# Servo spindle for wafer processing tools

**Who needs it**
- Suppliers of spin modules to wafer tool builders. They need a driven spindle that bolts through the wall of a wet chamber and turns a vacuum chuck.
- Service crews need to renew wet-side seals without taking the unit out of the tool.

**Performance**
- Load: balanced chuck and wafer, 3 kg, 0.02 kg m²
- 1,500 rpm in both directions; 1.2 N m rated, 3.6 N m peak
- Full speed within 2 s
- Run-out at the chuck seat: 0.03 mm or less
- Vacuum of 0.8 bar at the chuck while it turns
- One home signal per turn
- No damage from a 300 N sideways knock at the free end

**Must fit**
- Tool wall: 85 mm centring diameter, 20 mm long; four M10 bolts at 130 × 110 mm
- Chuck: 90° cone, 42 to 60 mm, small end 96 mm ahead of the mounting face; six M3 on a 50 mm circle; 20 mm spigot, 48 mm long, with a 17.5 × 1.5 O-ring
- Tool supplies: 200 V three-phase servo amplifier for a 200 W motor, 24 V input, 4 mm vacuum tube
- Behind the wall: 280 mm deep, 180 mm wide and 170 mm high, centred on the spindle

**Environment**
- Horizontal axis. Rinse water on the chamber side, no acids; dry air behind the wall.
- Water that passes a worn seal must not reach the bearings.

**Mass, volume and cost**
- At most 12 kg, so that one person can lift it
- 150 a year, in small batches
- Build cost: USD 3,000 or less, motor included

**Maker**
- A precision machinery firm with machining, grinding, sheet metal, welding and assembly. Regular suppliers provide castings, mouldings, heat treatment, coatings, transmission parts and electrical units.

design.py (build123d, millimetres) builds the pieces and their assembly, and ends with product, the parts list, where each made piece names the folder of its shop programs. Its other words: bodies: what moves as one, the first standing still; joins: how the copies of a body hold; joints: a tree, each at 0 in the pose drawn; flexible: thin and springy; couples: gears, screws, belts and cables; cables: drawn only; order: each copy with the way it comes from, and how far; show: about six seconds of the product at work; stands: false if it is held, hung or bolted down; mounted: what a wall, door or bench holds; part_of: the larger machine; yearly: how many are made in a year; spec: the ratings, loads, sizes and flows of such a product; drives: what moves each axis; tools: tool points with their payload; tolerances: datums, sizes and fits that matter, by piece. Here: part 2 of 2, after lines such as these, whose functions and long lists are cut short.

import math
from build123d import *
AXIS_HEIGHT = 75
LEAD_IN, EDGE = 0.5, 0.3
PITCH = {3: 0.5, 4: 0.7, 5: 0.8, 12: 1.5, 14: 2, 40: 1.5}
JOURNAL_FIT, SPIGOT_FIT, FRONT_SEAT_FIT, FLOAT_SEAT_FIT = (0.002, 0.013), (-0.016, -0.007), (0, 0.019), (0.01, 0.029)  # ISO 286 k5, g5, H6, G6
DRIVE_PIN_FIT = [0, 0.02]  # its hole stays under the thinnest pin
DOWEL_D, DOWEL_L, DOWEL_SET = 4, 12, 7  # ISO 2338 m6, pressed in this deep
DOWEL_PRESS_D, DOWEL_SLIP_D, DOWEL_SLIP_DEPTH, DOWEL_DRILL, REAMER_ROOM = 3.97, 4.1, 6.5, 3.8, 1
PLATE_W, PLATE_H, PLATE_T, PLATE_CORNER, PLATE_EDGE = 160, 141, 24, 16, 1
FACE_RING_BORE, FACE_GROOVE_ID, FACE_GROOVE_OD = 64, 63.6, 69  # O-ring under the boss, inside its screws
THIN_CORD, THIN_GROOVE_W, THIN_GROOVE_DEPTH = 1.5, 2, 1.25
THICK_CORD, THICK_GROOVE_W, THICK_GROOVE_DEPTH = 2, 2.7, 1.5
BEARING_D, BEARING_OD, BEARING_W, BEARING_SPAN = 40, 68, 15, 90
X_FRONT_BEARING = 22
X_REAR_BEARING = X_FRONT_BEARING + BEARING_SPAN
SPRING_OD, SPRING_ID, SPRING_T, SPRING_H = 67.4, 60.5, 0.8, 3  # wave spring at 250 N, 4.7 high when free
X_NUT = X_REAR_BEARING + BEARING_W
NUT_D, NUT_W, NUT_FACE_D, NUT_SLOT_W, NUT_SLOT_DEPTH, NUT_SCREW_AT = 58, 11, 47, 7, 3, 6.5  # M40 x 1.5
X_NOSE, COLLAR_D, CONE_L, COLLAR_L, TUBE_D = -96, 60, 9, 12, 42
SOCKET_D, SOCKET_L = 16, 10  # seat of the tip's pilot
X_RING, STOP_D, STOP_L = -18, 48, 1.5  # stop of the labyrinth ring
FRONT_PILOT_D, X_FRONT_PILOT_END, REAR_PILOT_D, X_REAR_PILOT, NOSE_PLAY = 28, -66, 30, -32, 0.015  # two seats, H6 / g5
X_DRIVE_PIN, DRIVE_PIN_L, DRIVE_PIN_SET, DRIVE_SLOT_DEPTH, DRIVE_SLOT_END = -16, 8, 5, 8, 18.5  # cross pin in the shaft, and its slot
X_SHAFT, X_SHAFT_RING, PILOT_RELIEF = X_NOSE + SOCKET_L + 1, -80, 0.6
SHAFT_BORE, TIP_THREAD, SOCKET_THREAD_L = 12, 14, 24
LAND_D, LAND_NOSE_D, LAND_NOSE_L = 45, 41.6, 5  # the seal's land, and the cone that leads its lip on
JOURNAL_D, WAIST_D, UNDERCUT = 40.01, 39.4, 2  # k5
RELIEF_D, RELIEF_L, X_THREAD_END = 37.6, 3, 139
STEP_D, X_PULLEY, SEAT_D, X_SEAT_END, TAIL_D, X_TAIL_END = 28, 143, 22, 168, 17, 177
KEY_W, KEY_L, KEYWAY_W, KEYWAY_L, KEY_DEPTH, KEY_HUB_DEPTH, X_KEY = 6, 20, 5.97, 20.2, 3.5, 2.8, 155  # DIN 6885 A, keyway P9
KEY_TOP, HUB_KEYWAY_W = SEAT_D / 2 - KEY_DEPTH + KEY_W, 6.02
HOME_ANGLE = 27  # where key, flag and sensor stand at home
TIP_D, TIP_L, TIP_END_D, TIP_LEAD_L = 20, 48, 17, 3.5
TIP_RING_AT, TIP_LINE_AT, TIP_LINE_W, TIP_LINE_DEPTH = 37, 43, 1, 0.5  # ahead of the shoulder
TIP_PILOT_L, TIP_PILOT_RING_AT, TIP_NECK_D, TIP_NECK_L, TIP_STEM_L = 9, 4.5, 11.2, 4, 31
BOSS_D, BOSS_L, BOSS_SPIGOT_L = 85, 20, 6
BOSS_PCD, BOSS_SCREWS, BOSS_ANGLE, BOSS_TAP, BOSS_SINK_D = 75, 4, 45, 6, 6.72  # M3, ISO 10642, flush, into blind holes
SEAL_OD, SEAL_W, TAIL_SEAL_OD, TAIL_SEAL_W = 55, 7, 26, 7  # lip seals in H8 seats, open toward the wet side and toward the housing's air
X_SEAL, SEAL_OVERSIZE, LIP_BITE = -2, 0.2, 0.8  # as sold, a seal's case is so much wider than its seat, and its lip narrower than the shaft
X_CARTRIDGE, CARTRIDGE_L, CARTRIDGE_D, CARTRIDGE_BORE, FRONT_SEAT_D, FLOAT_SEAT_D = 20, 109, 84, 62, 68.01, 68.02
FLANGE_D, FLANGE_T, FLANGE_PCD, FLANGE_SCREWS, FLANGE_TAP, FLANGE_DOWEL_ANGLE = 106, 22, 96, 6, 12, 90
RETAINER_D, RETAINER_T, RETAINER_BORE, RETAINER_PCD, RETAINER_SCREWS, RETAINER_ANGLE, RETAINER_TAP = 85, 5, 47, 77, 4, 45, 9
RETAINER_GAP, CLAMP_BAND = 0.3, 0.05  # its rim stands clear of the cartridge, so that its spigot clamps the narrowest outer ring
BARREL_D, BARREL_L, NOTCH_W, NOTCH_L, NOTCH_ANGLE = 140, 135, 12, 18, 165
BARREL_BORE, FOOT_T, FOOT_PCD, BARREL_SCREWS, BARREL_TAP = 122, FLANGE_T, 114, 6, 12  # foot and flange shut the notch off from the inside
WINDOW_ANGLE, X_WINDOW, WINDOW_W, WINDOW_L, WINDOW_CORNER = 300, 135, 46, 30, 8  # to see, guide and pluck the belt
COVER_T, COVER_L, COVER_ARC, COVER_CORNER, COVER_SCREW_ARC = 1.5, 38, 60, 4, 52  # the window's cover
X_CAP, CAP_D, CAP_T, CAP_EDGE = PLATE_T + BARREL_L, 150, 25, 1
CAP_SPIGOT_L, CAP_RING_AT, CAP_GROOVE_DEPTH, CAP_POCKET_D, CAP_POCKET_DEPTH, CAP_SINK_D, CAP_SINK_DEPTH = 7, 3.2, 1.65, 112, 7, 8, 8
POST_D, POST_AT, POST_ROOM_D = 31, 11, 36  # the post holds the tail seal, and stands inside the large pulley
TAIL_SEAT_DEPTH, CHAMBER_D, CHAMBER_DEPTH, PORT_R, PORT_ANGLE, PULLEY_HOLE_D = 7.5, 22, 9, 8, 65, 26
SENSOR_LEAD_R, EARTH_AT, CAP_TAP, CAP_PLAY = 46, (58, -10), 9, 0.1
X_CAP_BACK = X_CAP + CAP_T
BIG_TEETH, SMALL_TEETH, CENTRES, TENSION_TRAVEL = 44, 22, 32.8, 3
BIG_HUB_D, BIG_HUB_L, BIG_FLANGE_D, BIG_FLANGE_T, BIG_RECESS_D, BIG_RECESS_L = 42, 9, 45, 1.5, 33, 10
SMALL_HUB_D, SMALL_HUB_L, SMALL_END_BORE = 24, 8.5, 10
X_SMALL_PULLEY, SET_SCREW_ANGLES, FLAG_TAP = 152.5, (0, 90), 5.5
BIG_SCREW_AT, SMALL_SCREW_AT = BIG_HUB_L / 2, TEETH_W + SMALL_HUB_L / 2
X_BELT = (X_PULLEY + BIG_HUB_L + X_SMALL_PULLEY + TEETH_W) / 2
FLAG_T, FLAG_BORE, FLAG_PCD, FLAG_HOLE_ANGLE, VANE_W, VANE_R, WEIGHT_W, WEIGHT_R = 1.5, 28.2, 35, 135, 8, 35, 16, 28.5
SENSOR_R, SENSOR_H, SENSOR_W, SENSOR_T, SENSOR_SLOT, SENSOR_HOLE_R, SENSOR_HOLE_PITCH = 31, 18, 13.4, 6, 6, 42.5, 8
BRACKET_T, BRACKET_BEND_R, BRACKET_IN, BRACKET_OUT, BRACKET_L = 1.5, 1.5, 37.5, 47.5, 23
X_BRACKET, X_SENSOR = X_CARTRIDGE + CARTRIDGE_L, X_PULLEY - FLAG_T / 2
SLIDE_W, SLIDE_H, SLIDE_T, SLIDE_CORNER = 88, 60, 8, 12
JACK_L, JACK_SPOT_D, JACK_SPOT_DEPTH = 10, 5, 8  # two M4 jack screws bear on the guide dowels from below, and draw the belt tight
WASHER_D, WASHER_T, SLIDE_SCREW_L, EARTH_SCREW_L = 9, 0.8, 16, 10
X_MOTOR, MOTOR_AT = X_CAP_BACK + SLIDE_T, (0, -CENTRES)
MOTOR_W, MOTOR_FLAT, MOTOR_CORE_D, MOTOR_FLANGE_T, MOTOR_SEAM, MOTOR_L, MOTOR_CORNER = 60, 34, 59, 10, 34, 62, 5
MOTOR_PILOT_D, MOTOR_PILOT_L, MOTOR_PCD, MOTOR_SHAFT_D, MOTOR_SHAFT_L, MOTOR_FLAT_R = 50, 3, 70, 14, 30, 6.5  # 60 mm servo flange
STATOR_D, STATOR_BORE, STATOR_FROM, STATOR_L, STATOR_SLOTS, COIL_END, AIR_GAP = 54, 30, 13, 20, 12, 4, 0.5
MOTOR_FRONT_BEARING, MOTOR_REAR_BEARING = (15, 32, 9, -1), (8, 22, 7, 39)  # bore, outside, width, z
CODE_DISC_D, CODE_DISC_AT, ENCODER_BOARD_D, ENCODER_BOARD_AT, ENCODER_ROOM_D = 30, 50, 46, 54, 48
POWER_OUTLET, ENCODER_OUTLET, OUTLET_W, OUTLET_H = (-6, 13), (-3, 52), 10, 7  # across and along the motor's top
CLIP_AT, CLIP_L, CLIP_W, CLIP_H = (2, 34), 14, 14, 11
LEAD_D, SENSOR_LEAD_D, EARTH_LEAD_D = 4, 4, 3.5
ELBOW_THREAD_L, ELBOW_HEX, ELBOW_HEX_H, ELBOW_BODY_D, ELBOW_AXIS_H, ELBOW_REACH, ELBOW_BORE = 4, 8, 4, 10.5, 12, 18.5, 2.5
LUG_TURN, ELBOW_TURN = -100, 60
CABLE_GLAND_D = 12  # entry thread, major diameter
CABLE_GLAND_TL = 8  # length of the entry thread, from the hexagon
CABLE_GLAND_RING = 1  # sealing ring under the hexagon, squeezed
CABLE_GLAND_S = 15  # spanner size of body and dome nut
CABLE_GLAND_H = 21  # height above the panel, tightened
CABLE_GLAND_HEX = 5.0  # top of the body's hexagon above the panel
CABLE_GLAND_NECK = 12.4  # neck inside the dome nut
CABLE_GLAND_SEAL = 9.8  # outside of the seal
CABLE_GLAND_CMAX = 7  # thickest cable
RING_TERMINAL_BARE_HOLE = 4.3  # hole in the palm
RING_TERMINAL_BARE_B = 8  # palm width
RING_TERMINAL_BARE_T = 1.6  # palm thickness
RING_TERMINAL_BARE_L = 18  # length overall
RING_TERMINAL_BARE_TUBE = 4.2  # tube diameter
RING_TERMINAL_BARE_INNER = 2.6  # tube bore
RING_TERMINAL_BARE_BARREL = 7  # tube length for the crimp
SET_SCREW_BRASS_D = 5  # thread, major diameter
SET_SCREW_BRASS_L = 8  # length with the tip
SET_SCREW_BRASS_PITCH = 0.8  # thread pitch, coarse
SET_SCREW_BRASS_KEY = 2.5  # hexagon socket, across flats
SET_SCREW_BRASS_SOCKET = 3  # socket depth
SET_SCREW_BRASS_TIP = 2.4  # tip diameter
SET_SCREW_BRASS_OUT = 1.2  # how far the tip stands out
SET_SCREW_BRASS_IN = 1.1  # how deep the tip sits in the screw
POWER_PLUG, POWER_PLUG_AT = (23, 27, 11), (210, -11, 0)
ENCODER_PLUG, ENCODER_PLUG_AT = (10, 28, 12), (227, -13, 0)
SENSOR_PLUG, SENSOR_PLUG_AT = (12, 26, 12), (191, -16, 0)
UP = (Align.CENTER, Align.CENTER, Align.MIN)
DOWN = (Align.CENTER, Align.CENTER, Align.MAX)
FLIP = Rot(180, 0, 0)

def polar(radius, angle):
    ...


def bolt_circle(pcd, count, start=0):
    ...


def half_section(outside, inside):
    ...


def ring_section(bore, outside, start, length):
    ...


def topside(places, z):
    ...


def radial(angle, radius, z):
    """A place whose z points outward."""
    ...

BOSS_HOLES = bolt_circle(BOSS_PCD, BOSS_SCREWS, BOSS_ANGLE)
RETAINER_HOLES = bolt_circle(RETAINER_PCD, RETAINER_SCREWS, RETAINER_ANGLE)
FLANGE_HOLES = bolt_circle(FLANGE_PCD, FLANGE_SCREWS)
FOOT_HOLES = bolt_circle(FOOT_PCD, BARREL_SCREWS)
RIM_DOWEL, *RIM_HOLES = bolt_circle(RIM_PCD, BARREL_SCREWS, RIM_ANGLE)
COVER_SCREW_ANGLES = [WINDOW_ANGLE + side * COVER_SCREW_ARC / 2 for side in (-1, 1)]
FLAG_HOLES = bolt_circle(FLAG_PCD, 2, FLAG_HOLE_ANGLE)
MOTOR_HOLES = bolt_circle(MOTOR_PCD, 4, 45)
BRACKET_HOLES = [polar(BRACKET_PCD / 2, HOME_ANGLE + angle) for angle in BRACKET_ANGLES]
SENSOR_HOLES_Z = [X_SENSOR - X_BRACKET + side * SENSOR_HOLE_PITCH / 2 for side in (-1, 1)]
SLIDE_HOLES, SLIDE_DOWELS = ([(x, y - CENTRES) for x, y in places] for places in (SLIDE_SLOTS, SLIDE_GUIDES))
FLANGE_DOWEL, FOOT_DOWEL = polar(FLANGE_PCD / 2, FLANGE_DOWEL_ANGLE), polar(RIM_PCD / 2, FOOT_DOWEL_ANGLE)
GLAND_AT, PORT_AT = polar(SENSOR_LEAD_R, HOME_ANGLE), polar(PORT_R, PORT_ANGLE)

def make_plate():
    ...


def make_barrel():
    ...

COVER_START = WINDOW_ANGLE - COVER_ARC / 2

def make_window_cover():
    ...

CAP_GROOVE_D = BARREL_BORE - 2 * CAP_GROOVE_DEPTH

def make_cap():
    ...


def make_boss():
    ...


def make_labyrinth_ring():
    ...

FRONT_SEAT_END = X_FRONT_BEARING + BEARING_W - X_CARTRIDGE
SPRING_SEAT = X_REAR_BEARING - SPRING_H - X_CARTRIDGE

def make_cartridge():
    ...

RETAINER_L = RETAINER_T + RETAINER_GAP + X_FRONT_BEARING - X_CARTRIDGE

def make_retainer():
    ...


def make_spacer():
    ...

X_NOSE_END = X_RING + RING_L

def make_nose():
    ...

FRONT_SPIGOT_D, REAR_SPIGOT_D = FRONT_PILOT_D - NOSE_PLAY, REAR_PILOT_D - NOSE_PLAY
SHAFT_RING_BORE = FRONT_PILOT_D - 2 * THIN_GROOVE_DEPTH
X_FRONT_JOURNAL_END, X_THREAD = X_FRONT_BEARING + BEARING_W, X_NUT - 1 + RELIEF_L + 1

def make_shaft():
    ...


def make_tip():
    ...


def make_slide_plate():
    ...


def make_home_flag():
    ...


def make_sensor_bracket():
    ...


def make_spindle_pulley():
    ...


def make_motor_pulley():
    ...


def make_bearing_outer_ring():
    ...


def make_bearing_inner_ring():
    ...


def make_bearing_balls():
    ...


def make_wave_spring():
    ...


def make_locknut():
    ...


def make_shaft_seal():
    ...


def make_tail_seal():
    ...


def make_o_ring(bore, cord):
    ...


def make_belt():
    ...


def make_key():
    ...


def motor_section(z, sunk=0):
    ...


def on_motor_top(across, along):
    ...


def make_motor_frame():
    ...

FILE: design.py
def make_motor_cover():
    _, seat_d, seat_l, seat_z = MOTOR_REAR_BEARING
    seat_end, room_floor, room_end = seat_z + seat_l, seat_z + seat_l + 2, MOTOR_L - 3
    with BuildPart() as cover:
        extrude(motor_section(MOTOR_SEAM), amount=MOTOR_L - MOTOR_SEAM)
        chamfer(cover.faces().sort_by(Axis.Z)[0].edges(), EDGE)
        chamfer(cover.faces().sort_by(Axis.Z)[-1].edges(), 0.8)
        revolve(half_section([(STATOR_D, MOTOR_SEAM), (STATOR_D, seat_z), (seat_d, seat_z), (seat_d, seat_end), (seat_d - 4, seat_end), (seat_d - 4, room_floor),
                              (ENCODER_ROOM_D, room_floor), (ENCODER_ROOM_D, room_end)], [(0, MOTOR_SEAM), (0, room_end)]), mode=Mode.SUBTRACT)
        with Locations(topside(bolt_circle(ENCODER_BOARD_D - 4, 3, 90), room_floor)):  # posts of the encoder's board
            Cylinder(2, ENCODER_BOARD_AT - room_floor, align=UP)
        with Locations(topside(bolt_circle(ENCODER_ROOM_D + 5, 4), MOTOR_L)):  # sunk cover screws
            Hole(2, 1.5)
        with Locations(on_motor_top(*ENCODER_OUTLET)):
            Cylinder(OUTLET_W / 2, OUTLET_H, align=UP)
        with Locations(on_motor_top(*ENCODER_OUTLET) * Pos(0, 0, OUTLET_H)):
            Sphere(OUTLET_W / 2 - 0.1)
            Cylinder(LEAD_D / 2, OUTLET_W, align=UP, rotation=(-90, 0, 0), mode=Mode.SUBTRACT)
    return cover.part


def make_motor_stator():
    with BuildPart() as stator:
        with BuildSketch(Plane.XY.offset(STATOR_FROM)):
            Circle(STATOR_D / 2)
            Circle(STATOR_BORE / 2, mode=Mode.SUBTRACT)
            with PolarLocations((STATOR_D + STATOR_BORE) / 4 - 1, STATOR_SLOTS):
                Rectangle(7, 5, mode=Mode.SUBTRACT)
        extrude(amount=STATOR_L)
    return stator.part


def make_motor_winding():
    with BuildPart() as winding:
        with BuildSketch(Plane.XY.offset(STATOR_FROM)):
            with PolarLocations((STATOR_D + STATOR_BORE) / 4 - 1, STATOR_SLOTS):
                Rectangle(6.8, 4.8)
        extrude(amount=STATOR_L)
        for z in (STATOR_FROM - COIL_END, STATOR_FROM + STATOR_L):
            revolve(ring_section(STATOR_BORE + 2, STATOR_D - 5, z, COIL_END))
    return winding.part


def make_motor_bearing(bore, outside, width, z):
    with BuildPart() as bearing:
        revolve(half_section([(outside, z, EDGE), (outside, z + width, EDGE)], [(bore, z, EDGE), (bore, z + width, EDGE)]))
    return bearing.part


def make_encoder_board():
    with BuildPart() as board:
        with Locations((0, 0, ENCODER_BOARD_AT)):
            Cylinder(ENCODER_BOARD_D / 2, 1.6, align=UP)
        with Locations((0, -CODE_DISC_D / 2 + 3, ENCODER_BOARD_AT)):  # read head
            Box(8, 6, 2, align=DOWN)
        with Locations((0, 0, ENCODER_BOARD_AT + 1.6)):  # interpolator
            Box(12, 12, 1.4, align=UP)
    return board.part


def make_motor_rotor():
    (front_d, _, front_l, front_z), (rear_d, _, _, rear_z) = MOTOR_FRONT_BEARING, MOTOR_REAR_BEARING
    shaft_d, magnet_d, end, play, shoulder = MOTOR_SHAFT_D - 0.01, STATOR_BORE - 2 * AIR_GAP, CODE_DISC_AT + 1, 0.06, 3
    with BuildPart() as rotor:
        revolve(half_section([(shaft_d, -MOTOR_SHAFT_L, LEAD_IN), (shaft_d, front_z), (front_d - play, front_z), (front_d - play, front_z + front_l),
                              (front_d + shoulder, front_z + front_l), (front_d + shoulder, STATOR_FROM), (magnet_d, STATOR_FROM), (magnet_d, STATOR_FROM + STATOR_L),
                              (rear_d + shoulder, STATOR_FROM + STATOR_L), (rear_d + shoulder, rear_z), (rear_d - play, rear_z), (rear_d - play, CODE_DISC_AT),
                              (CODE_DISC_D, CODE_DISC_AT), (CODE_DISC_D, end)], [(0, -MOTOR_SHAFT_L), (0, end)]))
        with Locations([radial(angle, MOTOR_FLAT_R, X_SMALL_PULLEY + SMALL_SCREW_AT - X_MOTOR) for angle in SET_SCREW_ANGLES]):  # flats
            Box(12, MOTOR_SHAFT_D, 2, align=UP, mode=Mode.SUBTRACT)
    return rotor.part


def make_home_sensor():
    with BuildPart() as sensor:
        with BuildSketch(Plane.XZ):
            with Locations((SENSOR_R, 0)):
                Rectangle(SENSOR_H, SENSOR_W, align=(Align.MIN, Align.CENTER))
                Rectangle(SENSOR_SLOT, SENSOR_SLOT, align=(Align.MIN, Align.CENTER), mode=Mode.SUBTRACT)
            with Locations(*[(SENSOR_HOLE_R, side * SENSOR_HOLE_PITCH / 2) for side in (-1, 1)]):
                Circle(3.2 / 2, mode=Mode.SUBTRACT)
        extrude(amount=SENSOR_T / 2, both=True)
    return sensor.part


def cable_gland_helper(s, z, h):
    with BuildPart() as hexagon:
        with Locations((0, 0, z)):
            Cylinder(0.578 * s, h, align=(Align.CENTER, Align.CENTER, Align.MIN))
        chamfer(hexagon.faces().sort_by(Axis.Z)[-1].edges(), 0.05 * s)
        with BuildSketch(Plane.XY.offset(z)):
            RegularPolygon(s / 2, 6, major_radius=False)
        extrude(amount=h, mode=Mode.INTERSECT)
    return hexagon.part


def make_cable_gland_body():
    r, top, end = CABLE_GLAND_D / 2, 0.66 * CABLE_GLAND_H, CABLE_GLAND_RING - CABLE_GLAND_TL
    with BuildPart() as body:
        add(cable_gland_helper(CABLE_GLAND_S, CABLE_GLAND_RING, CABLE_GLAND_HEX - CABLE_GLAND_RING))
        with BuildSketch(Plane.XZ):  # entry thread below, neck for the dome nut above
            Polygon((0, end), (r - 0.7, end), (r, end + 0.7), (r, CABLE_GLAND_RING + 0.5), (CABLE_GLAND_NECK / 2, CABLE_GLAND_RING + 0.5), (CABLE_GLAND_NECK / 2, top), (0, top), align=None)
        revolve(axis=Axis.Z)
        with BuildSketch(Plane.XZ):  # cable bore, and the pocket of the seal
            Polygon((0, -CABLE_GLAND_TL - 1), (CABLE_GLAND_CMAX / 2 + 0.4, -CABLE_GLAND_TL - 1), (CABLE_GLAND_CMAX / 2 + 0.4, CABLE_GLAND_HEX), (CABLE_GLAND_SEAL / 2, CABLE_GLAND_HEX), (CABLE_GLAND_SEAL / 2, top + 1), (0, top + 1), align=None)
        revolve(axis=Axis.Z, mode=Mode.SUBTRACT)
    return body.part


def make_cable_gland_seal():
    with BuildPart() as seal:
        with BuildSketch(Plane.XZ):
            Polygon((CABLE_GLAND_CMAX / 2, CABLE_GLAND_HEX), (CABLE_GLAND_SEAL / 2 - 0.05, CABLE_GLAND_HEX), (CABLE_GLAND_SEAL / 2 - 0.05, 0.7 * CABLE_GLAND_H), (CABLE_GLAND_CMAX / 2 + 0.6, 0.93 * CABLE_GLAND_H), (CABLE_GLAND_CMAX / 2, 0.93 * CABLE_GLAND_H), align=None)
        revolve(axis=Axis.Z)
        with BuildSketch():  # the sealing ring under the hexagon
            Circle(CABLE_GLAND_S / 2)
            Circle(CABLE_GLAND_D / 2 + 0.1, mode=Mode.SUBTRACT)
        extrude(amount=CABLE_GLAND_RING)
    return seal.part


def make_cable_gland_dome_nut():
    low, mouth = CABLE_GLAND_HEX + 1, CABLE_GLAND_CMAX / 2 + 0.7
    with BuildPart() as nut:
        add(cable_gland_helper(CABLE_GLAND_S, low, 0.64 * CABLE_GLAND_H - low))
        with BuildSketch(Plane.XZ):  # the rounded dome
            with BuildLine():
                Polyline((0, low), (0.48 * CABLE_GLAND_S, low), (0.48 * CABLE_GLAND_S, 0.7 * CABLE_GLAND_H))
                RadiusArc((0.48 * CABLE_GLAND_S, 0.7 * CABLE_GLAND_H), (mouth + 0.5, CABLE_GLAND_H), -0.42 * CABLE_GLAND_S)
                Polyline((mouth + 0.5, CABLE_GLAND_H), (0, CABLE_GLAND_H), (0, low))
            make_face()
        revolve(axis=Axis.Z)
        with BuildSketch(Plane.XZ):  # thread, then the cone that squeezes the seal
            Polygon((0, low - 1), (CABLE_GLAND_NECK / 2 + 0.05, low - 1), (CABLE_GLAND_NECK / 2 + 0.05, 0.67 * CABLE_GLAND_H), (CABLE_GLAND_SEAL / 2, 0.7 * CABLE_GLAND_H + 0.1), (mouth, 0.93 * CABLE_GLAND_H), (mouth, CABLE_GLAND_H + 1), (0, CABLE_GLAND_H + 1), align=None)
        revolve(axis=Axis.Z, mode=Mode.SUBTRACT)
    return nut.part


def make_vacuum_elbow():
    outlet = Pos(0, 0, ELBOW_AXIS_H) * Rot(0, 90, 0)
    with BuildPart() as elbow:
        with BuildSketch():
            RegularPolygon(ELBOW_HEX / 2, 6, major_radius=False)
        extrude(amount=ELBOW_HEX_H)
        Cylinder(5 / 2, ELBOW_THREAD_L, align=DOWN)
        with Locations((0, 0, ELBOW_HEX_H)):
            Cylinder(ELBOW_BODY_D / 2, ELBOW_AXIS_H - ELBOW_HEX_H, align=UP)
        with Locations(outlet):
            Cylinder(ELBOW_BODY_D / 2, ELBOW_REACH - 2, align=UP)
            Sphere(ELBOW_BODY_D / 2)
            Cylinder(4, ELBOW_REACH, align=UP)  # release collar
            Cylinder(ELBOW_BORE / 2 - 0.1, ELBOW_REACH, align=UP, mode=Mode.SUBTRACT)
        with Locations(outlet * Pos(0, 0, ELBOW_REACH)):  # 4 mm tube
            Hole(4.2 / 2, 15)
        with Locations((0, 0, -ELBOW_THREAD_L)):
            Cylinder(ELBOW_BORE / 2, ELBOW_THREAD_L + ELBOW_AXIS_H + 1.5, align=UP, mode=Mode.SUBTRACT)
    return elbow.part


def make_ring_terminal_bare_lug():
    end = RING_TERMINAL_BARE_L - RING_TERMINAL_BARE_B / 2
    with BuildPart() as lug:
        with BuildSketch():
            Circle(RING_TERMINAL_BARE_B / 2)
            with Locations((RING_TERMINAL_BARE_B / 4, 0)):
                Rectangle(RING_TERMINAL_BARE_B / 2 + 0.2, RING_TERMINAL_BARE_B)
            Circle(RING_TERMINAL_BARE_HOLE / 2, mode=Mode.SUBTRACT)
        extrude(amount=RING_TERMINAL_BARE_T)
        with BuildSketch(Plane.YZ.offset(RING_TERMINAL_BARE_B / 2)):  # the flat palm opens into the tube
            with Locations((0, RING_TERMINAL_BARE_T / 2)):
                RectangleRounded(RING_TERMINAL_BARE_B, RING_TERMINAL_BARE_T, 0.2 * RING_TERMINAL_BARE_T)
        with BuildSketch(Plane.YZ.offset(end - RING_TERMINAL_BARE_BARREL)):
            with Locations((0, RING_TERMINAL_BARE_TUBE / 2)):
                RectangleRounded(RING_TERMINAL_BARE_TUBE, RING_TERMINAL_BARE_TUBE, RING_TERMINAL_BARE_TUBE / 2 - 0.02)  # as good as round
        loft()
        with BuildSketch(Plane.YZ.offset(end - RING_TERMINAL_BARE_BARREL)):
            with Locations((0, RING_TERMINAL_BARE_TUBE / 2)):
                Circle(RING_TERMINAL_BARE_TUBE / 2)
        extrude(amount=RING_TERMINAL_BARE_BARREL)
        with BuildSketch(Plane.YZ.offset(end)):
            with Locations((0, RING_TERMINAL_BARE_TUBE / 2)):
                Circle(RING_TERMINAL_BARE_INNER / 2)
        extrude(amount=-RING_TERMINAL_BARE_BARREL, mode=Mode.SUBTRACT)
        with Locations((end - RING_TERMINAL_BARE_BARREL + 1.3, 0, RING_TERMINAL_BARE_TUBE)):
            Cylinder(0.8, RING_TERMINAL_BARE_TUBE, mode=Mode.SUBTRACT)  # to see that the wire is home
    return lug.part


def make_cable_clip():
    with BuildPart() as clip:
        with BuildSketch():
            RectangleRounded(CLIP_W, CLIP_L, 2)
        extrude(amount=1.5)
        with BuildSketch(Plane.XZ):
            with Locations((0, CLIP_H / 2)):
                RectangleRounded(CLIP_W - 3, CLIP_H, 3)
            with Locations((0, OUTLET_H - 1)):
                RectangleRounded(CLIP_W - 6, CLIP_H - 4, 2.5, mode=Mode.SUBTRACT)
        extrude(amount=CLIP_L / 4, both=True)
    return clip.part


def make_power_plug():
    width, length, height = POWER_PLUG
    with BuildPart() as plug:
        with BuildSketch(Plane.XZ):
            with Locations((0, height / 2)):
                RectangleRounded(width, height, 1.5)
        extrude(amount=length - 10)
        with BuildSketch(Plane.XZ.offset(length - 10)):  # four silos, the first with a keying flat
            with Locations((0, height / 2)):
                with GridLocations(width / 4, 0, 4, 1):
                    Circle(2.7)
                    Circle(1.3, mode=Mode.SUBTRACT)
                with Locations((-3 * width / 8, 2.7)):
                    Rectangle(6, 1.4, mode=Mode.SUBTRACT)
        extrude(amount=10)
        with Locations((0, -length / 3, height)):  # grip ribs
            with GridLocations(0, 4, 1, 3):
                Box(width - 6, 1.6, 1, align=UP)
    return plug.part


def make_encoder_plug():
    width, length, height = ENCODER_PLUG
    with BuildPart() as plug:
        with BuildSketch(Plane.XZ):
            with Locations((0, height / 2)):
                RectangleRounded(width, height, 3)
        extrude(amount=length)
        chamfer(plug.faces().filter_by(Axis.Y).edges(), 1)
        with BuildSketch(Plane.XZ.offset(length)):  # keyed mouth
            with Locations((0, height / 2)):
                Trapezoid(5, 7, 80)
        extrude(amount=-7, mode=Mode.SUBTRACT)
    return plug.part


def make_sensor_plug():
    d, length, _ = SENSOR_PLUG
    with BuildPart() as plug:
        revolve(half_section([(7, 0), (d - 2, 8), (d - 2, length - 10), (d, length - 10, LEAD_IN), (d, length, 1)],
                             [(0, 0), (0, length - 7), (d - 4, length - 7), (d - 4, length)]))
        with PolarLocations(2, 3):
            Cylinder(0.5, length - 2, align=UP)
    return plug.part


def make_cap_screw(size, length):
    head_d, socket = {3: (5.5, 2.5), 4: (7, 3), 5: (8.5, 4)}[size]
    with BuildPart() as screw:
        revolve(half_section([(size, -length, 0.6 * PITCH[size]), (size, 0), (head_d, 0), (head_d, size, size / 10)], [(0, -length), (0, size)]))
        with BuildSketch(Plane.XY.offset(size)):
            RegularPolygon(socket / 2, 6, major_radius=False)
        extrude(amount=-0.55 * size, mode=Mode.SUBTRACT)
    return screw.part


def make_button_screw(length):
    with BuildPart() as screw:
        revolve(half_section([(3, -length, 0.3), (3, 0), (5.7, 0), (5.7, 0.3), (4.8, 1), (2.8, 1.65)], [(0, -length), (0, 1.65)]))
        with BuildSketch(Plane.XY.offset(1.65)):
            RegularPolygon(1, 6, major_radius=False)
        extrude(amount=-1, mode=Mode.SUBTRACT)
    return screw.part


def make_countersunk_screw(length):
    with BuildPart() as screw:
        revolve(half_section([(3, -length, 0.3), (3, (3 - BOSS_SINK_D) / 2), (BOSS_SINK_D, 0)], [(0, -length), (0, 0)]))
        with BuildSketch():
            RegularPolygon(1, 6, major_radius=False)
        extrude(amount=-1.2, mode=Mode.SUBTRACT)
    return screw.part


def make_set_screw(size, length):
    with BuildPart() as screw:
        revolve(half_section([(size, -length, 0.6 * PITCH[size]), (size, 0)], [(0, -length), (0, 0)]))
        with BuildSketch():
            RegularPolygon(size / 4, 6, major_radius=False)
        extrude(amount=-size / 2, mode=Mode.SUBTRACT)
    return screw.part


def make_set_screw_brass_screw():
    up = (Align.CENTER, Align.CENTER, Align.MIN)
    with BuildPart() as screw:
        with Locations((0, 0, SET_SCREW_BRASS_OUT)):
            Cylinder(SET_SCREW_BRASS_D / 2, SET_SCREW_BRASS_L - SET_SCREW_BRASS_OUT, align=up)
        chamfer(screw.edges().filter_by(GeomType.CIRCLE), 0.6 * SET_SCREW_BRASS_PITCH)
        with Locations((0, 0, SET_SCREW_BRASS_OUT)):
            Cylinder(SET_SCREW_BRASS_TIP / 2, SET_SCREW_BRASS_IN, align=up, mode=Mode.SUBTRACT)
        with BuildSketch(Plane.XY.offset(SET_SCREW_BRASS_L)):
            RegularPolygon(SET_SCREW_BRASS_KEY / 2, 6, major_radius=False)
        extrude(amount=-SET_SCREW_BRASS_SOCKET, mode=Mode.SUBTRACT)
    return screw.part


def make_set_screw_brass_tip():
    with BuildPart() as tip:
        Cylinder(SET_SCREW_BRASS_TIP / 2, SET_SCREW_BRASS_OUT + SET_SCREW_BRASS_IN, align=(Align.CENTER, Align.CENTER, Align.MIN))
        chamfer(tip.edges().sort_by(Axis.Z)[0], 0.08 * SET_SCREW_BRASS_TIP)
    return tip.part


def make_nut():
    with BuildPart() as nut:
        with BuildSketch():
            RegularPolygon(5.5 / 2, 6, major_radius=False)
            Circle(3 / 2, mode=Mode.SUBTRACT)
        extrude(amount=2.4)
        revolve(half_section([(5.2, 2.4), (5.2, 4, 0.4)], [(3, 2.4), (3, 4)]))  # collar of the nylon insert
    return nut.part


def make_washer_screw(length):
    with BuildPart() as screw:
        with Locations((0, 0, WASHER_T)):
            add(make_cap_screw(4, length))
        Cylinder(WASHER_D / 2, WASHER_T, align=UP)
    return screw.part


def make_dowel(length):
    with BuildPart() as dowel:
        revolve(half_section([(DOWEL_D, 0, 0.4), (DOWEL_D, length, 0.4)], [(0, 0), (0, length)]))
    return dowel.part


def at(x, place=(0, 0), turn=0):
    """A place on the spindle: station x, across and up from the axis, turned about it."""
    return Location(Plane((x, place[0], AXIS_HEIGHT + place[1]), x_dir=(0, 1, 0), z_dir=(1, 0, 0))) * Rot(0, 0, turn)


def on_floor(x, y, turn):
    return Location((x, y, 0), (0, 0, turn))


def point(place):
    return [round(v, 2) for v in place.position]


X_RETAINER, X_TAIL_SEAL = X_FRONT_BEARING - RETAINER_L, X_CAP + POST_AT + TAIL_SEAT_DEPTH
TIP_RING_BORE, PILOT_RING_BORE = TIP_D - 2 * THIN_GROOVE_DEPTH, SOCKET_D - 2 * THIN_GROOVE_DEPTH

if __name__ == "__main__":
    outer_ring, inner_ring, balls, dowel = make_bearing_outer_ring(), make_bearing_inner_ring(), make_bearing_balls(), make_dowel(DOWEL_L)
    m3x8, m3x12, m4x12, m4x25, m4x30, m5x16, m5x30 = (make_cap_screw(*size) for size in ((3, 8), (3, 12), (4, 12), (4, 25), (4, 30), (5, 16), (5, 30)))
    slide_screw, boss_screw, nut = make_washer_screw(SLIDE_SCREW_L), make_countersunk_screw(25), make_nut()
    flag_screw, cover_screw = make_button_screw(6), make_button_screw(8)
    long_set_screw, short_set_screw, jack_screw = make_set_screw(4, 6), make_set_screw(4, 5), make_set_screw(4, JACK_L)
    motor, home = at(X_MOTOR, MOTOR_AT), lambda x: at(x, turn=HOME_ANGLE)
    assembly = Compound(children=[
        at(0) * make_plate(),  # Plate-1
        at(PLATE_T) * make_barrel(),  # Barrel-1
        at(X_WINDOW, turn=COVER_START) * make_window_cover(),  # Window cover-1
        at(X_CAP) * make_cap(),  # Cap-1
        at(0) * make_boss(),  # Boss-1
        at(X_CARTRIDGE) * make_cartridge(),  # Cartridge-1
        at(X_RETAINER) * make_retainer(),  # Retainer-1
        home(X_SHAFT) * make_shaft(),  # Shaft-1
        home(X_NOSE) * make_nose(),  # Nose-1
        home(X_DRIVE_PIN) * radial(0, REAR_PILOT_D / 2 - DRIVE_PIN_SET, 0) * make_dowel(DRIVE_PIN_L),  # Drive pin-1
        home(X_NOSE) * make_tip(),  # Tip-1
        at(X_RING) * make_labyrinth_ring(),  # Labyrinth ring-1
        at(X_FRONT_BEARING + BEARING_W) * make_spacer(),  # Spacer-1
        at(X_CAP_BACK, MOTOR_AT) * make_slide_plate(),  # Slide plate-1
        home(X_PULLEY - FLAG_T) * make_home_flag(),  # Home flag-1
        home(X_BRACKET) * make_sensor_bracket(),  # Sensor bracket-1
        *[at(x) * outer_ring for x in (X_FRONT_BEARING, X_REAR_BEARING)],  # Bearing outer ring
        *[at(x) * inner_ring for x in (X_FRONT_BEARING, X_REAR_BEARING)],  # Bearing inner ring
        *[at(x) * balls for x in (X_FRONT_BEARING, X_REAR_BEARING)],  # Bearing balls
        at(X_REAR_BEARING - SPRING_H) * make_wave_spring(),  # Wave spring-1
        at(X_NUT) * make_locknut(),  # Locknut-1
        at(X_NUT) * radial(0, BEARING_D / 2, NUT_SCREW_AT) * make_set_screw_brass_screw(),  # Locking screw-1
        at(X_NUT) * radial(0, BEARING_D / 2, NUT_SCREW_AT) * make_set_screw_brass_tip(),  # Locking screw tip-1
        at(X_SEAL + SEAL_W) * FLIP * make_shaft_seal(),  # Shaft seal-1
        at(X_TAIL_SEAL) * FLIP * make_tail_seal(),  # Tail seal-1
        at(X_NOSE - TIP_RING_AT) * make_o_ring(TIP_RING_BORE, THIN_CORD),  # Tip O-ring-1
        at(X_NOSE + TIP_PILOT_RING_AT) * make_o_ring(PILOT_RING_BORE, THIN_CORD),  # Pilot O-ring-1
        at(X_SHAFT_RING) * make_o_ring(SHAFT_RING_BORE, THIN_CORD),  # Shaft O-ring-1
        at(THICK_GROOVE_DEPTH - THICK_CORD / 2) * make_o_ring(FACE_RING_BORE, THICK_CORD),  # Boss O-ring-1
        at(X_CAP - CAP_RING_AT) * make_o_ring(CAP_GROOVE_D, THICK_CORD),  # Cap O-ring-1
        home(X_PULLEY) * make_spindle_pulley(),  # Spindle pulley-1
        at(X_SMALL_PULLEY, MOTOR_AT) * make_motor_pulley(),  # Motor pulley-1
        at(X_BELT) * make_belt(),  # Belt-1
        home(X_KEY) * radial(0, SEAT_D / 2 - KEY_DEPTH, 0) * make_key(),  # Key-1
        *[home(X_PULLEY) * radial(a, r + 6, BIG_SCREW_AT) * long_set_screw for a, r in zip(SET_SCREW_ANGLES, (KEY_TOP, SEAT_D / 2))],  # Spindle set screw
        *[at(X_SMALL_PULLEY, MOTOR_AT) * radial(a, MOTOR_FLAT_R + 5, SMALL_SCREW_AT) * short_set_screw for a in SET_SCREW_ANGLES],  # Motor set screw
        motor * make_motor_frame(),  # Motor frame-1
        motor * make_motor_cover(),  # Motor cover-1
        motor * make_motor_stator(),  # Motor stator-1
        motor * make_motor_winding(),  # Motor winding-1
        motor * make_motor_bearing(*MOTOR_FRONT_BEARING),  # Motor front bearing-1
        motor * make_motor_bearing(*MOTOR_REAR_BEARING),  # Motor rear bearing-1
        motor * make_encoder_board(),  # Motor encoder board-1
        motor * make_motor_rotor(),  # Motor rotor-1
        motor * on_motor_top(*CLIP_AT) * make_cable_clip(),  # Cable clip-1
        home(X_SENSOR) * make_home_sensor(),  # Home sensor-1
        at(X_CAP_BACK, GLAND_AT) * make_cable_gland_body(),  # Gland body-1
        at(X_CAP_BACK, GLAND_AT) * make_cable_gland_seal(),  # Gland seal-1
        at(X_CAP_BACK, GLAND_AT) * make_cable_gland_dome_nut(),  # Gland nut-1
        at(X_CAP_BACK, PORT_AT, ELBOW_TURN) * make_vacuum_elbow(),  # Vacuum elbow-1
        at(X_CAP_BACK, EARTH_AT, LUG_TURN) * make_ring_terminal_bare_lug(),  # Earth lug-1
        at(X_CAP_BACK + RING_TERMINAL_BARE_T, EARTH_AT) * make_washer_screw(EARTH_SCREW_L),  # Earth screw-1
        on_floor(*POWER_PLUG_AT) * make_power_plug(),  # Power plug-1
        on_floor(*ENCODER_PLUG_AT) * make_encoder_plug(),  # Encoder plug-1
        on_floor(*SENSOR_PLUG_AT) * Pos(0, 0, SENSOR_PLUG[2] / 2) * Rot(90, 0, 0) * make_sensor_plug(),  # Sensor plug-1
        *[at(x - DOWEL_SET, p) * dowel for x, p in ((PLATE_T, FLANGE_DOWEL), (PLATE_T, FOOT_DOWEL), (X_CAP, RIM_DOWEL), *((X_CAP_BACK, p) for p in SLIDE_DOWELS))],  # Dowel
        *[at(-BOSS_L, p) * FLIP * boss_screw for p in BOSS_HOLES],  # Boss screw
        *[at(X_RETAINER, p) * FLIP * m4x12 for p in RETAINER_HOLES],  # Retainer screw

        *[at(PLATE_T + FLANGE_T, p) * m5x30 for p in FLANGE_HOLES],  # Cartridge screw
        *[at(PLATE_T + FOOT_T, p) * m4x30 for p in FOOT_HOLES],  # Barrel screw
        *[at(X_CAP_BACK - CAP_SINK_DEPTH, p) * m4x25 for p in RIM_HOLES],  # Cap screw
        *[at(X_WINDOW) * radial(a, BARREL_D / 2 + COVER_T, 0) * cover_screw for a in COVER_SCREW_ANGLES],  # Cover screw
        *[at(X_MOTOR, p) * slide_screw for p in SLIDE_HOLES],  # Slide screw
        *[at(X_CAP_BACK, p) * radial(270, DOWEL_D / 2 + JACK_L, SLIDE_T / 2) * jack_screw for p in SLIDE_DOWELS],  # Jack screw
        *[motor * Pos(*p, MOTOR_FLANGE_T) * m5x16 for p in MOTOR_HOLES],  # Motor screw
        *[home(X_PULLEY - FLAG_T) * Pos(*p) * FLIP * flag_screw for p in FLAG_HOLES],  # Flag screw
        *[at(X_BRACKET + BRACKET_T, p) * m3x8 for p in BRACKET_HOLES],  # Bracket screw
        *[home(X_BRACKET) * Pos(SENSOR_HOLE_R, -SENSOR_T / 2, z) * Rot(90, 0, 0) * m3x12 for z in SENSOR_HOLES_Z],  # Sensor screw
        *[home(X_BRACKET) * Pos(SENSOR_HOLE_R, SENSOR_T / 2 + BRACKET_T, z) * Rot(-90, 0, 0) * nut for z in SENSOR_HOLES_Z],  # Sensor nut
    ])


def copies(name, count):
    return [f"{name}-{k + 1}" for k in range(count)]


def made(folder, material, finish, *threads):
    return {"folder": folder, "material": material, "finish": finish, **({"threads": list(threads)} if threads else {})}


def unit(name, material, finish, grams, *threads):
    return {"bought": name, "material": material, "finish": finish, "grams": grams, **({"threads": list(threads)} if threads else {})}


def thread(male, size, start, end):
    return {"male": male, "d": size, "pitch": PITCH[size], "from": list(start), "to": list(end)}


def hub_threads(bores, hub_d, z):
    """The two M4 threads of a pulley's set screws, from these radii outward."""
    return [thread(False, 4, *[[round(v, 2) for v in (*polar(r, angle), z)] for r in (bore, hub_d / 2)]) for angle, bore in zip(SET_SCREW_ANGLES, bores)]


def seat(drawn, nominal, fit, z):
    """A round seat, with the limits of its fit counted from the size as drawn."""
    return {"at": [0, drawn / 2, z], "size": [round(nominal + limit - drawn, 3) for limit in fit]}


def clamp_face(d, z):
    return {"at": [0, d / 2, z], "place": CLAMP_BAND}


def put(names, way, travel):
    return {"put": [names] if isinstance(names, str) else names, "from": list(way), "travel": travel}


def outward(angle):
    return (0, *polar(1, angle))


def lead(d, *points, finish="black rubber"):
    return {"d": d, "finish": finish, "through": [["housing", list(place), list(way)] for place, way in points]}


ALUMINIUM, STAINLESS, BLUE, BLACK = "aluminium 6061-T6", "stainless steel 304", "#1257bd anodised aluminium", "#141414 anodised aluminium"
MOTOR = "AC servo motor 200 W 200 V, 60 mm frame, 0.64 N m, 3000 rpm, with encoder"
BEARING = "ball bearing 6008-2RS, 40 x 68 x 15, class P5, clearance C3"
GLAND, LOCKING_SCREW = "cable gland M12 x 1.5, cable 3.5 to 7 mm, nylon, IP68", "set screw with brass tip M5 x 8, socket 2.5"
MOTOR_PARTS = [f"Motor {name}-1" for name in ("frame", "cover", "stator", "winding", "front bearing", "rear bearing", "encoder board", "rotor")]
JOURNALS = [seat(JOURNAL_D, BEARING_D, JOURNAL_FIT, x + BEARING_W / 2 - X_SHAFT) for x in (X_FRONT_BEARING, X_REAR_BEARING)]
FRONT, REAR = (-1, 0, 0), (1, 0, 0)
MOTOR_TOP = AXIS_HEIGHT - CENTRES + MOTOR_W / 2
GLAND_Y, GLAND_Z, LUG_END = GLAND_AT[0], AXIS_HEIGHT + GLAND_AT[1], RING_TERMINAL_BARE_L - RING_TERMINAL_BARE_B / 2


def plug_end(place, size, across=0):
    """Where a lead enters a plug, and its heading there."""
    return point(on_floor(*place) * Pos(across, 0, size[2] / 2)), (*polar(1, place[2] - 90), 0)


product = {
    "name": "Servo spindle for a wafer processing tool",
    "yearly": 150,
    "part_of": "wafer processing tool",
    "stands": False,
    "mounted": ["Plate-1"],
    "pieces": {
        "Plate": made("plate", ALUMINIUM, BLUE),
        "Barrel": made("barrel", ALUMINIUM, BLUE),
        "Window cover": made("window_cover", "aluminium 5052-H32", BLUE),
        "Cap": made("cap", ALUMINIUM, BLUE),
        "Boss": made("boss", ALUMINIUM, "aluminium"),
        "Cartridge": made("cartridge", ALUMINIUM, BLACK),
        "Retainer": made("retainer", STAINLESS, "stainless steel"),
        "Shaft": made("shaft", "stainless steel 420", "stainless steel", thread(False, TIP_THREAD, (0, 0, 0), (0, 0, SOCKET_THREAD_L)),
                      thread(True, BEARING_D, (0, 0, X_THREAD - X_SHAFT), (0, 0, X_THREAD_END - X_SHAFT))),
        "Nose": made("nose", STAINLESS, "stainless steel"),
        "Tip": made("tip", "brass C360", "brass", thread(True, TIP_THREAD, (0, 0, TIP_PILOT_L + TIP_NECK_L), (0, 0, TIP_STEM_L))),
        "Labyrinth ring": made("labyrinth_ring", "acetal (POM)", "white plastic"),
        "Spacer": made("spacer", "steel C45", "ground steel"),
        "Slide plate": made("slide_plate", ALUMINIUM, BLACK),
        "Home flag": made("home_flag", STAINLESS, "stainless steel"),
        "Sensor bracket": made("sensor_bracket", STAINLESS, "stainless steel"),
        "Bearing outer ring": unit(BEARING, "bearing steel", "ground steel", 90),
        "Bearing inner ring": unit(BEARING, "bearing steel", "ground steel", 65),
        "Bearing balls": unit(BEARING, "bearing steel", "ground steel", 35),
        "Wave spring": unit("wave spring washer for bearing 6008, 67.4 x 60.5 x 0.8, 250 N", "spring steel", "bright steel", 4.5),
        "Locknut": unit("slotted precision locknut M40 x 1.5, 58 x 11", "steel C45", "blackened steel", 105, thread(False, BEARING_D, (0, 0, 0), (0, 0, NUT_W)),
                        thread(False, 5, (BEARING_D / 2, 0, NUT_SCREW_AT), (NUT_D / 2, 0, NUT_SCREW_AT))),
        "Locking screw": unit(LOCKING_SCREW, "steel, 45H", "black steel", 0.67, thread(True, 5, (0, 0, SET_SCREW_BRASS_OUT), (0, 0, SET_SCREW_BRASS_L))),
        "Locking screw tip": unit(LOCKING_SCREW, "brass", "brass", 0.088),
        "Shaft seal": unit("rotary shaft seal 45 x 55 x 7, dry-running PTFE lip in FKM", "rubber FKM", "black rubber", 9),
        "Tail seal": unit("rotary pressure seal 17 x 26 x 7, dry-running polymer-filled PTFE lip for unhardened shafts, in FKM, 5 bar or vacuum", "rubber FKM", "black rubber", 4.5),
        "Tip O-ring": {"bought": "ORING 17.5x1.5", "material": "rubber FKM", "finish": "#3a2c1c rubber"},
        "Pilot O-ring": {"bought": "ORING 13.5x1.5", "material": "rubber FKM"},
        "Shaft O-ring": {"bought": "ORING 25.5x1.5", "material": "rubber FKM"},
        "Boss O-ring": {"bought": "ORING 64x2", "material": "rubber FKM"},
        "Cap O-ring": {"bought": "ORING 118x2", "material": "rubber FKM"},  # drawn stretched into its groove, and fitted with grease
        "Spindle pulley": unit("timing pulley HTD 3M, 44 teeth, 25 mm belt, one flange, bore 22 H7, keyway, recessed and tapped to order", ALUMINIUM, "aluminium", 73,
                               *hub_threads((SEAT_D / 2 + KEY_HUB_DEPTH, SEAT_D / 2), BIG_HUB_D, BIG_SCREW_AT),
                               *[thread(False, 3, (*place, 0), (*place, FLAG_TAP)) for place in FLAG_HOLES]),
        "Motor pulley": unit("timing pulley HTD 3M, 22 teeth, 25 mm belt, one flange, bore 14 H7, stepped to order", "steel C45", "blackened steel", 50,
                             *hub_threads((MOTOR_SHAFT_D / 2, MOTOR_SHAFT_D / 2), SMALL_HUB_D, SMALL_SCREW_AT)),
        "Belt": {**unit("timing belt round-tooth 3 mm, 25 wide, endless, 168 long, 56 teeth", "rubber", "black rubber", 9.2), "flexible": True},
        "Key": unit("parallel key DIN6885 A 6 x 6 x 20, steel C45", "steel C45", "bright steel", 5.3),
        "Spindle set screw": {"bought": "ISO4026 M4x6"},
        "Motor set screw": {"bought": "ISO4026 M4x5"},
        "Motor frame": unit(MOTOR, "aluminium", "#161616 paint", 150),
        "Motor cover": unit(MOTOR, "aluminium", "#1c1c1c paint", 120),
        "Motor stator": unit(MOTOR, "electrical steel", "bright steel", 190),
        "Motor winding": unit(MOTOR, "copper", "copper", 110),
        "Motor front bearing": unit(MOTOR, "bearing steel", "ground steel", 30),
        "Motor rear bearing": unit(MOTOR, "bearing steel", "ground steel", 12),
        "Motor encoder board": unit(MOTOR, "FR4", "green plastic", 8),
        "Motor rotor": unit(MOTOR, "steel", "bright steel", 180),
        "Cable clip": unit("self-adhesive cable clip 14 x 14, nylon", "PA6", "#a5a490 plastic", 1),
        "Home sensor": unit("slot photo sensor 24 V 15 mA, 6 mm slot, with lead", "PBT", "black plastic", 3),
        "Gland body": unit(GLAND, "PA6", "black plastic", 2, thread(True, CABLE_GLAND_D, (0, 0, CABLE_GLAND_RING), (0, 0, CABLE_GLAND_RING - CABLE_GLAND_TL))),
        "Gland seal": unit(GLAND, "rubber", "black rubber", 0.6),  # drawn open; the nut closes it on the lead
        "Gland nut": unit(GLAND, "PA6", "black plastic", 1.3),
        "Vacuum elbow": unit("push-in elbow M5, 4 mm tube, swivelling, 10 bar", "PBT", "black plastic", 5,
                             thread(True, 5, (0, 0, 0), (0, 0, -ELBOW_THREAD_L))),
        "Earth lug": unit("bare ring terminal 2.5 mm2, M4", "copper, tinned", "tin", 1.2),
        "Earth screw": unit("socket cap screw M4 x 10 with captive lock washer", "steel", "zinc steel", 2,
                            thread(True, 4, (0, 0, 0), (0, 0, WASHER_T - EARTH_SCREW_L))),
        "Power plug": unit("motor power plug, 4 pins, keyed, 600 V 15 A", "PA6", "#cfcfc4 plastic", 8),
        "Encoder plug": unit("encoder plug, 6 pins, keyed, shielded, 30 V 1 A", "PBT", "#55585a plastic", 8),
        "Sensor plug": unit("field-wired round sensor plug, 3 pins, keyed, 30 V 2 A", "PBT", "#6a6e73 plastic", 7),
        "Dowel": {"bought": "ISO2338 4x12"},
        "Drive pin": {"bought": "ISO2338 4x8", "material": STAINLESS, "finish": "stainless steel"},
        "Boss screw": {"bought": "ISO10642 M3x25", "finish": "stainless steel"},
        "Retainer screw": {"bought": "ISO4762 M4x12", "finish": "stainless steel"},
        "Cartridge screw": {"bought": "ISO4762 M5x30", "finish": "blackened steel"},
        "Barrel screw": {"bought": "ISO4762 M4x30", "finish": "stainless steel"},
        "Cap screw": {"bought": "ISO4762 M4x25", "finish": "stainless steel"},
        "Cover screw": {"bought": "ISO7380 M3x8", "finish": "stainless steel"},
        "Jack screw": {"bought": "ISO4026 M4x10"},
        "Slide screw": unit("socket cap screw M4 x 16 with captive washer, ISO 10644", "steel", "blackened steel", 2.5,
                            thread(True, 4, (0, 0, 0), (0, 0, WASHER_T - SLIDE_SCREW_L))),
        "Motor screw": {"bought": "ISO4762 M5x16", "finish": "blackened steel"},
        "Flag screw": {"bought": "ISO7380 M3x6", "finish": "stainless steel"},
        "Bracket screw": {"bought": "ISO4762 M3x8", "finish": "stainless steel"},
        "Sensor screw": {"bought": "ISO4762 M3x12", "finish": "stainless steel"},
        "Sensor nut": {"bought": "ISO10511 M3", "finish": "stainless steel"},
    },
    "tolerances": {
        "Shaft": {"datums": [[0, (REAR_PILOT_D + LAND_NOSE_D) / 4, X_NOSE_END - X_SHAFT], JOURNALS[0]["at"]],
                  "features": [*JOURNALS, seat(REAR_SPIGOT_D, REAR_PILOT_D, SPIGOT_FIT, X_DRIVE_PIN - X_SHAFT),
                               *[seat(FRONT_SPIGOT_D, FRONT_PILOT_D, SPIGOT_FIT, (x + X_SHAFT_RING) / 2 - X_SHAFT) for x in (X_SHAFT, X_FRONT_PILOT_END)],
                               {"at": [(REAR_PILOT_D - DRIVE_PIN_SET) / 2, DOWEL_PRESS_D / 2, X_DRIVE_PIN - X_SHAFT], "size": DRIVE_PIN_FIT}]},
        "Nose": {"features": [{"at": [0, d / 2, x - X_NOSE], "size": "H6"} for d, x in ((FRONT_PILOT_D, X_SHAFT_RING), (REAR_PILOT_D, X_REAR_PILOT))]},
        "Cartridge": {"features": [seat(FRONT_SEAT_D, BEARING_OD, FRONT_SEAT_FIT, FRONT_SEAT_END / 2),
                                   seat(FLOAT_SEAT_D, BEARING_OD, FLOAT_SEAT_FIT, (SPRING_SEAT + CARTRIDGE_L) / 2),
                                   clamp_face(RETAINER_PCD, 0), clamp_face((CARTRIDGE_BORE + BEARING_OD) / 2, FRONT_SEAT_END)]},
        "Retainer": {"features": [clamp_face(RETAINER_PCD, RETAINER_T)]},
    },
    "bodies": {
        "housing": ["Plate-1"],
        "spindle": ["Shaft-1", "Nose-1", "Drive pin-1", "Tip-1", "Tip O-ring-1", "Pilot O-ring-1", "Shaft O-ring-1", "Labyrinth ring-1", "Spacer-1",
                    *copies("Bearing inner ring", 2), *copies("Bearing balls", 2), "Locknut-1", "Locking screw-1", "Locking screw tip-1",
                    "Key-1", "Spindle pulley-1", *copies("Spindle set screw", 2), "Home flag-1", *copies("Flag screw", 2)],
        "rotor": ["Motor rotor-1", "Motor pulley-1", *copies("Motor set screw", 2)],
    },
    # The tip, the jack screws, the pulleys' set screws and the screws of flag and retainer are set with medium thread lock
    "joins": [
        *[[ring, "Shaft-1", "press"] for ring in copies("Bearing inner ring", 2)],
        ["Labyrinth ring-1", "Nose-1", "press"], ["Key-1", "Shaft-1", "press"], ["Drive pin-1", "Shaft-1", "press"],
        ["Shaft seal-1", "Boss-1", "press"], ["Tail seal-1", "Cap-1", "press"], ["Cable clip-1", "Motor cover-1", "glue"],
        *[[dowel, holder, "press"] for dowel, holder in zip(copies("Dowel", 5), ("Plate-1", "Plate-1", "Barrel-1", "Cap-1", "Cap-1"))],
    ],
    "joints": [
        {"name": "spin", "type": "hinge", "on": "housing", "moves": "spindle", "at": point(at(X_FRONT_BEARING + BEARING_W / 2)), "axis": [1, 0, 0]},
        {"name": "motor", "type": "hinge", "on": "housing", "moves": "rotor", "at": point(at(X_MOTOR, MOTOR_AT)), "axis": [1, 0, 0]},
    ],
    "couples": [{"follows": "motor", "drive": "spin", "between": ["Motor pulley-1", "Spindle pulley-1"], "belt": "Belt-1", "ratio": BIG_TEETH / SMALL_TEETH}],
    # The belt bears 225 N in steady work; it pulls 61 N at rated torque and 183 N at the motor's peak, on 8 teeth or more.
    # The jack screws set it to 100 N a span (690 Hz, plucked through the window): 190 N on the motor's shaft, 26 from its flange, where 240 N are allowed.
    # The amplifier runs the chuck on speed ramps, with low gain and an outside braking resistor, as its inertia is some 200 times the rotor's.
    "drives": [{"joint": "spin", "by": ["Motor stator-1", "Motor rotor-1"], "rated": 1.2, "peak": 3.6, "speed": 9000, "brake": False}],
    "tools": [{"on": "Nose-1", "at": point(at(X_NOSE)), "payload_kg": 3}],
    # Rails, all from the tool's cabinet, which holds their fuses, and whose stop circuit cuts the amplifier's output on two channels:
    #   200 V three-phase from the servo amplifier, 1.6 A rated, 5.8 A peak: power plug, power lead (U, V, W, earth), motor winding; no brake
    #   5 V, 0.15 A from the amplifier's encoder port: encoder plug, shielded lead, encoder board
    #   24 V, 15 mA from the tool's controller: sensor plug, sensor lead through the gland, home sensor, whose output returns to the home input
    #   protective earth: the power plug's fourth pin, earth lead, lug on a bare spot of the cap; bare pilots and threads bond barrel and plate
    "cables": [
        lead(LEAD_D, ((X_MOTOR + POWER_OUTLET[1], POWER_OUTLET[0], MOTOR_TOP + 2), (0, 0, 1)), ((205, -6, 84), (0, 0, 1)),
             ((210, 6, 104), (0.35, 0.75, 0.55)), ((223, 28, 108), (0.45, 0.85, -0.3)), ((230, 48, 82), (-0.1, 0.25, -1)),
             ((217, 50, 30), (-0.1, -0.1, -1)), ((211, 22, 5.5), (-0.1, -1, 0)), plug_end(POWER_PLUG_AT, POWER_PLUG)),
        lead(LEAD_D, ((X_MOTOR + ENCODER_OUTLET[1] - 2, ENCODER_OUTLET[0], MOTOR_TOP + OUTLET_H), (-1, 0, 0)), ((226, 2, 78.5), (-1, 0.3, 0)),
             ((215, 22, 78), (-0.05, 1, -0.15)), ((218, 43, 57), (0.25, 0.2, -1)), ((226, 43, 26), (0.15, -0.15, -1)),
             ((227, 20, 6), (0, -1, 0)), plug_end(ENCODER_PLUG_AT, ENCODER_PLUG)),
        lead(SENSOR_LEAD_D, ((X_SENSOR + SENSOR_W / 2, GLAND_Y, GLAND_Z), REAR), ((X_CAP_BACK + CABLE_GLAND_H, GLAND_Y, GLAND_Z), REAR),
             ((220, 46, 88), (0.6, 0.55, -1)), ((217, 60, 52), (-0.4, 0.15, -1)), ((207, 60, 28), (-0.35, -0.3, -1)),
             ((194, 30, 4), (-0.2, -1, 0)), plug_end(SENSOR_PLUG_AT, SENSOR_PLUG)),
        lead(EARTH_LEAD_D, (point(at(X_CAP_BACK, EARTH_AT, LUG_TURN) * Pos(LUG_END - 2, 0, RING_TERMINAL_BARE_TUBE / 2)), outward(LUG_TURN)),
             ((194, 48, 24), (0.5, -0.4, -0.75)), ((203, 20, 4), (0.1, -1, 0)), plug_end(POWER_PLUG_AT, POWER_PLUG, -6), finish="#7da32a plastic"),
    ],
    "order": [
        {"put": ["Plate-1"]},
        put(["Dowel-1", "Dowel-2"], REAR, 15),
        # Shaft, bearings and cartridge are built and checked for run-out on the bench, and go in and out as one.
        {"group": "cartridge", "steps": [
            {"put": ["Shaft-1"]},
            put("Drive pin-1", outward(HOME_ANGLE), 15),
            put("Key-1", outward(HOME_ANGLE), 20),
            put("Retainer-1", REAR, 175),
            put(["Bearing outer ring-1", "Bearing balls-1", "Bearing inner ring-1"], REAR, 165),  # warmed to 80 C, it drops over both journals to its shoulder
            put("Spacer-1", REAR, 150),
            put("Cartridge-1", REAR, 165),
            put(copies("Retainer screw", 4), FRONT, 20),  # crosswise, 0.8 N m
            put("Wave spring-1", REAR, 80),
            put(["Bearing outer ring-2", "Bearing balls-2", "Bearing inner ring-2"], REAR, 75),
            put("Locknut-1", REAR, 60),
            put(["Locking screw-1", "Locking screw tip-1"], outward(0), 30),
            {"group": "pulley", "steps": [{"put": ["Spindle pulley-1"]}, put("Home flag-1", FRONT, 10), put(copies("Flag screw", 2), FRONT, 15)]},
            put("@pulley", REAR, 45),
            *[put(screw, outward(HOME_ANGLE + angle), 20) for screw, angle in zip(copies("Spindle set screw", 2), SET_SCREW_ANGLES)]]},
        put("@cartridge", REAR, 120),
        put(copies("Cartridge screw", 6), REAR, 170),
        {"group": "sensor", "steps": [{"put": ["Sensor bracket-1"]}, put("Home sensor-1", outward(HOME_ANGLE - 90), 15),
                                      put(copies("Sensor screw", 2), outward(HOME_ANGLE - 90), 20), put(copies("Sensor nut", 2), outward(HOME_ANGLE + 90), 15)]},
        put("@sensor", outward(HOME_ANGLE), 35),
        put(copies("Bracket screw", 2), REAR, 60),
        put("Barrel-1", REAR, 165),
        put(copies("Barrel screw", 6), REAR, 165),
        put("Dowel-3", REAR, 20),
        {"group": "motor", "steps": [{"put": MOTOR_PARTS}, put("Motor pulley-1", FRONT, 35),
                                     *[put(screw, outward(angle), 15) for screw, angle in zip(copies("Motor set screw", 2), SET_SCREW_ANGLES)],
                                     put("Slide plate-1", FRONT, 50), put(copies("Motor screw", 4), REAR, 75), put("Cable clip-1", (0, 0, 1), 20)]},
        # The belt goes on the motor's pulley in the open cap, with the motor slid 1.5 inward; the well holds the rest of its loop open.
        {"group": "cap", "steps": [{"put": ["Cap-1"]}, put("Tail seal-1", FRONT, 35), put("Cap O-ring-1", FRONT, 15), put(["Dowel-4", "Dowel-5"], REAR, 20),
                                   put(["Gland body-1", "Gland seal-1", "Gland nut-1"], REAR, 20),
                                   put("Vacuum elbow-1", REAR, 25), put("Earth lug-1", REAR, 10), put("Earth screw-1", REAR, 15),
                                   put("@motor", REAR, 55), put(copies("Slide screw", 4), REAR, 85), put(copies("Jack screw", 2), outward(270), 25),
                                   put("Belt-1", FRONT, 35)]},
        put("@cap", REAR, 35),  # the large pulley stands 20 out of the barrel, so the loop is led onto it in plain sight
        put(copies("Cap screw", len(RIM_HOLES)), REAR, 45),
        put("Window cover-1", outward(WINDOW_ANGLE), 15),  # once the belt is tensioned and the slide is clamped
        *[put(screw, outward(angle), 15) for screw, angle in zip(copies("Cover screw", 2), COVER_SCREW_ANGLES)],
        # The wet end goes on last: the tip and four screws free the seal, and the bearings stay as they are.
        put("Boss O-ring-1", FRONT, 95),
        {"group": "boss", "steps": [{"put": ["Boss-1"]}, put("Shaft seal-1", REAR, 15)]},
        put("@boss", FRONT, 100),
        put(copies("Boss screw", 4), FRONT, 35),
        put("Shaft O-ring-1", FRONT, 15),
        {"group": "nose", "steps": [{"put": ["Nose-1"]}, put("Labyrinth ring-1", REAR, 15)]},
        put("@nose", FRONT, 85),
        {"group": "tip", "steps": [{"put": ["Tip-1"]}, put("Tip O-ring-1", FRONT, 20), put("Pilot O-ring-1", REAR, 35)]},
        put("@tip", FRONT, 40),  # 15 N m, once the collar runs true within 0.02
        put(["Power plug-1", "Encoder plug-1", "Sensor plug-1"], (0, -1, 0), 80),  # crimped or screwed to their leads; their sockets are the tool's
    ],
    "show": [{"move": {"spin": 90}, "seconds": 1}, {"move": {"spin": 0}, "seconds": 1},
             {"move": {"spin": 360}, "seconds": 1.5, "steady": True}, {"move": {"spin": 1800}, "seconds": 2.5}],
    "spec": {
        "size": [398, PLATE_W, CAP_D],
        "grams": 9000,
        "volts": 200,
        "watts": 200,
        "loads": [{"on": "Nose-1", "newtons": 30, "way": [0, 0, -1], "at": point(at(X_NOSE))}, {"joint": "spin", "newton_metres": 3.6},
                  {"on": "Tip-1", "newtons": 300, "way": [0, 0, -1], "at": point(at(X_NOSE - TIP_L))}],  # a hand or a knock on the tip
        # The 0.8 bar are a vacuum, drawn at the elbow through the tool's own valve
        "flows": [{"of": "air", "bar": 0.8, "in": point(at(X_NOSE - TIP_L + 2)),
                   "out": point(at(X_CAP_BACK, PORT_AT, ELBOW_TURN) * Pos(ELBOW_REACH - 2, 0, ELBOW_AXIS_H)), "bore": 2}],
    },
}
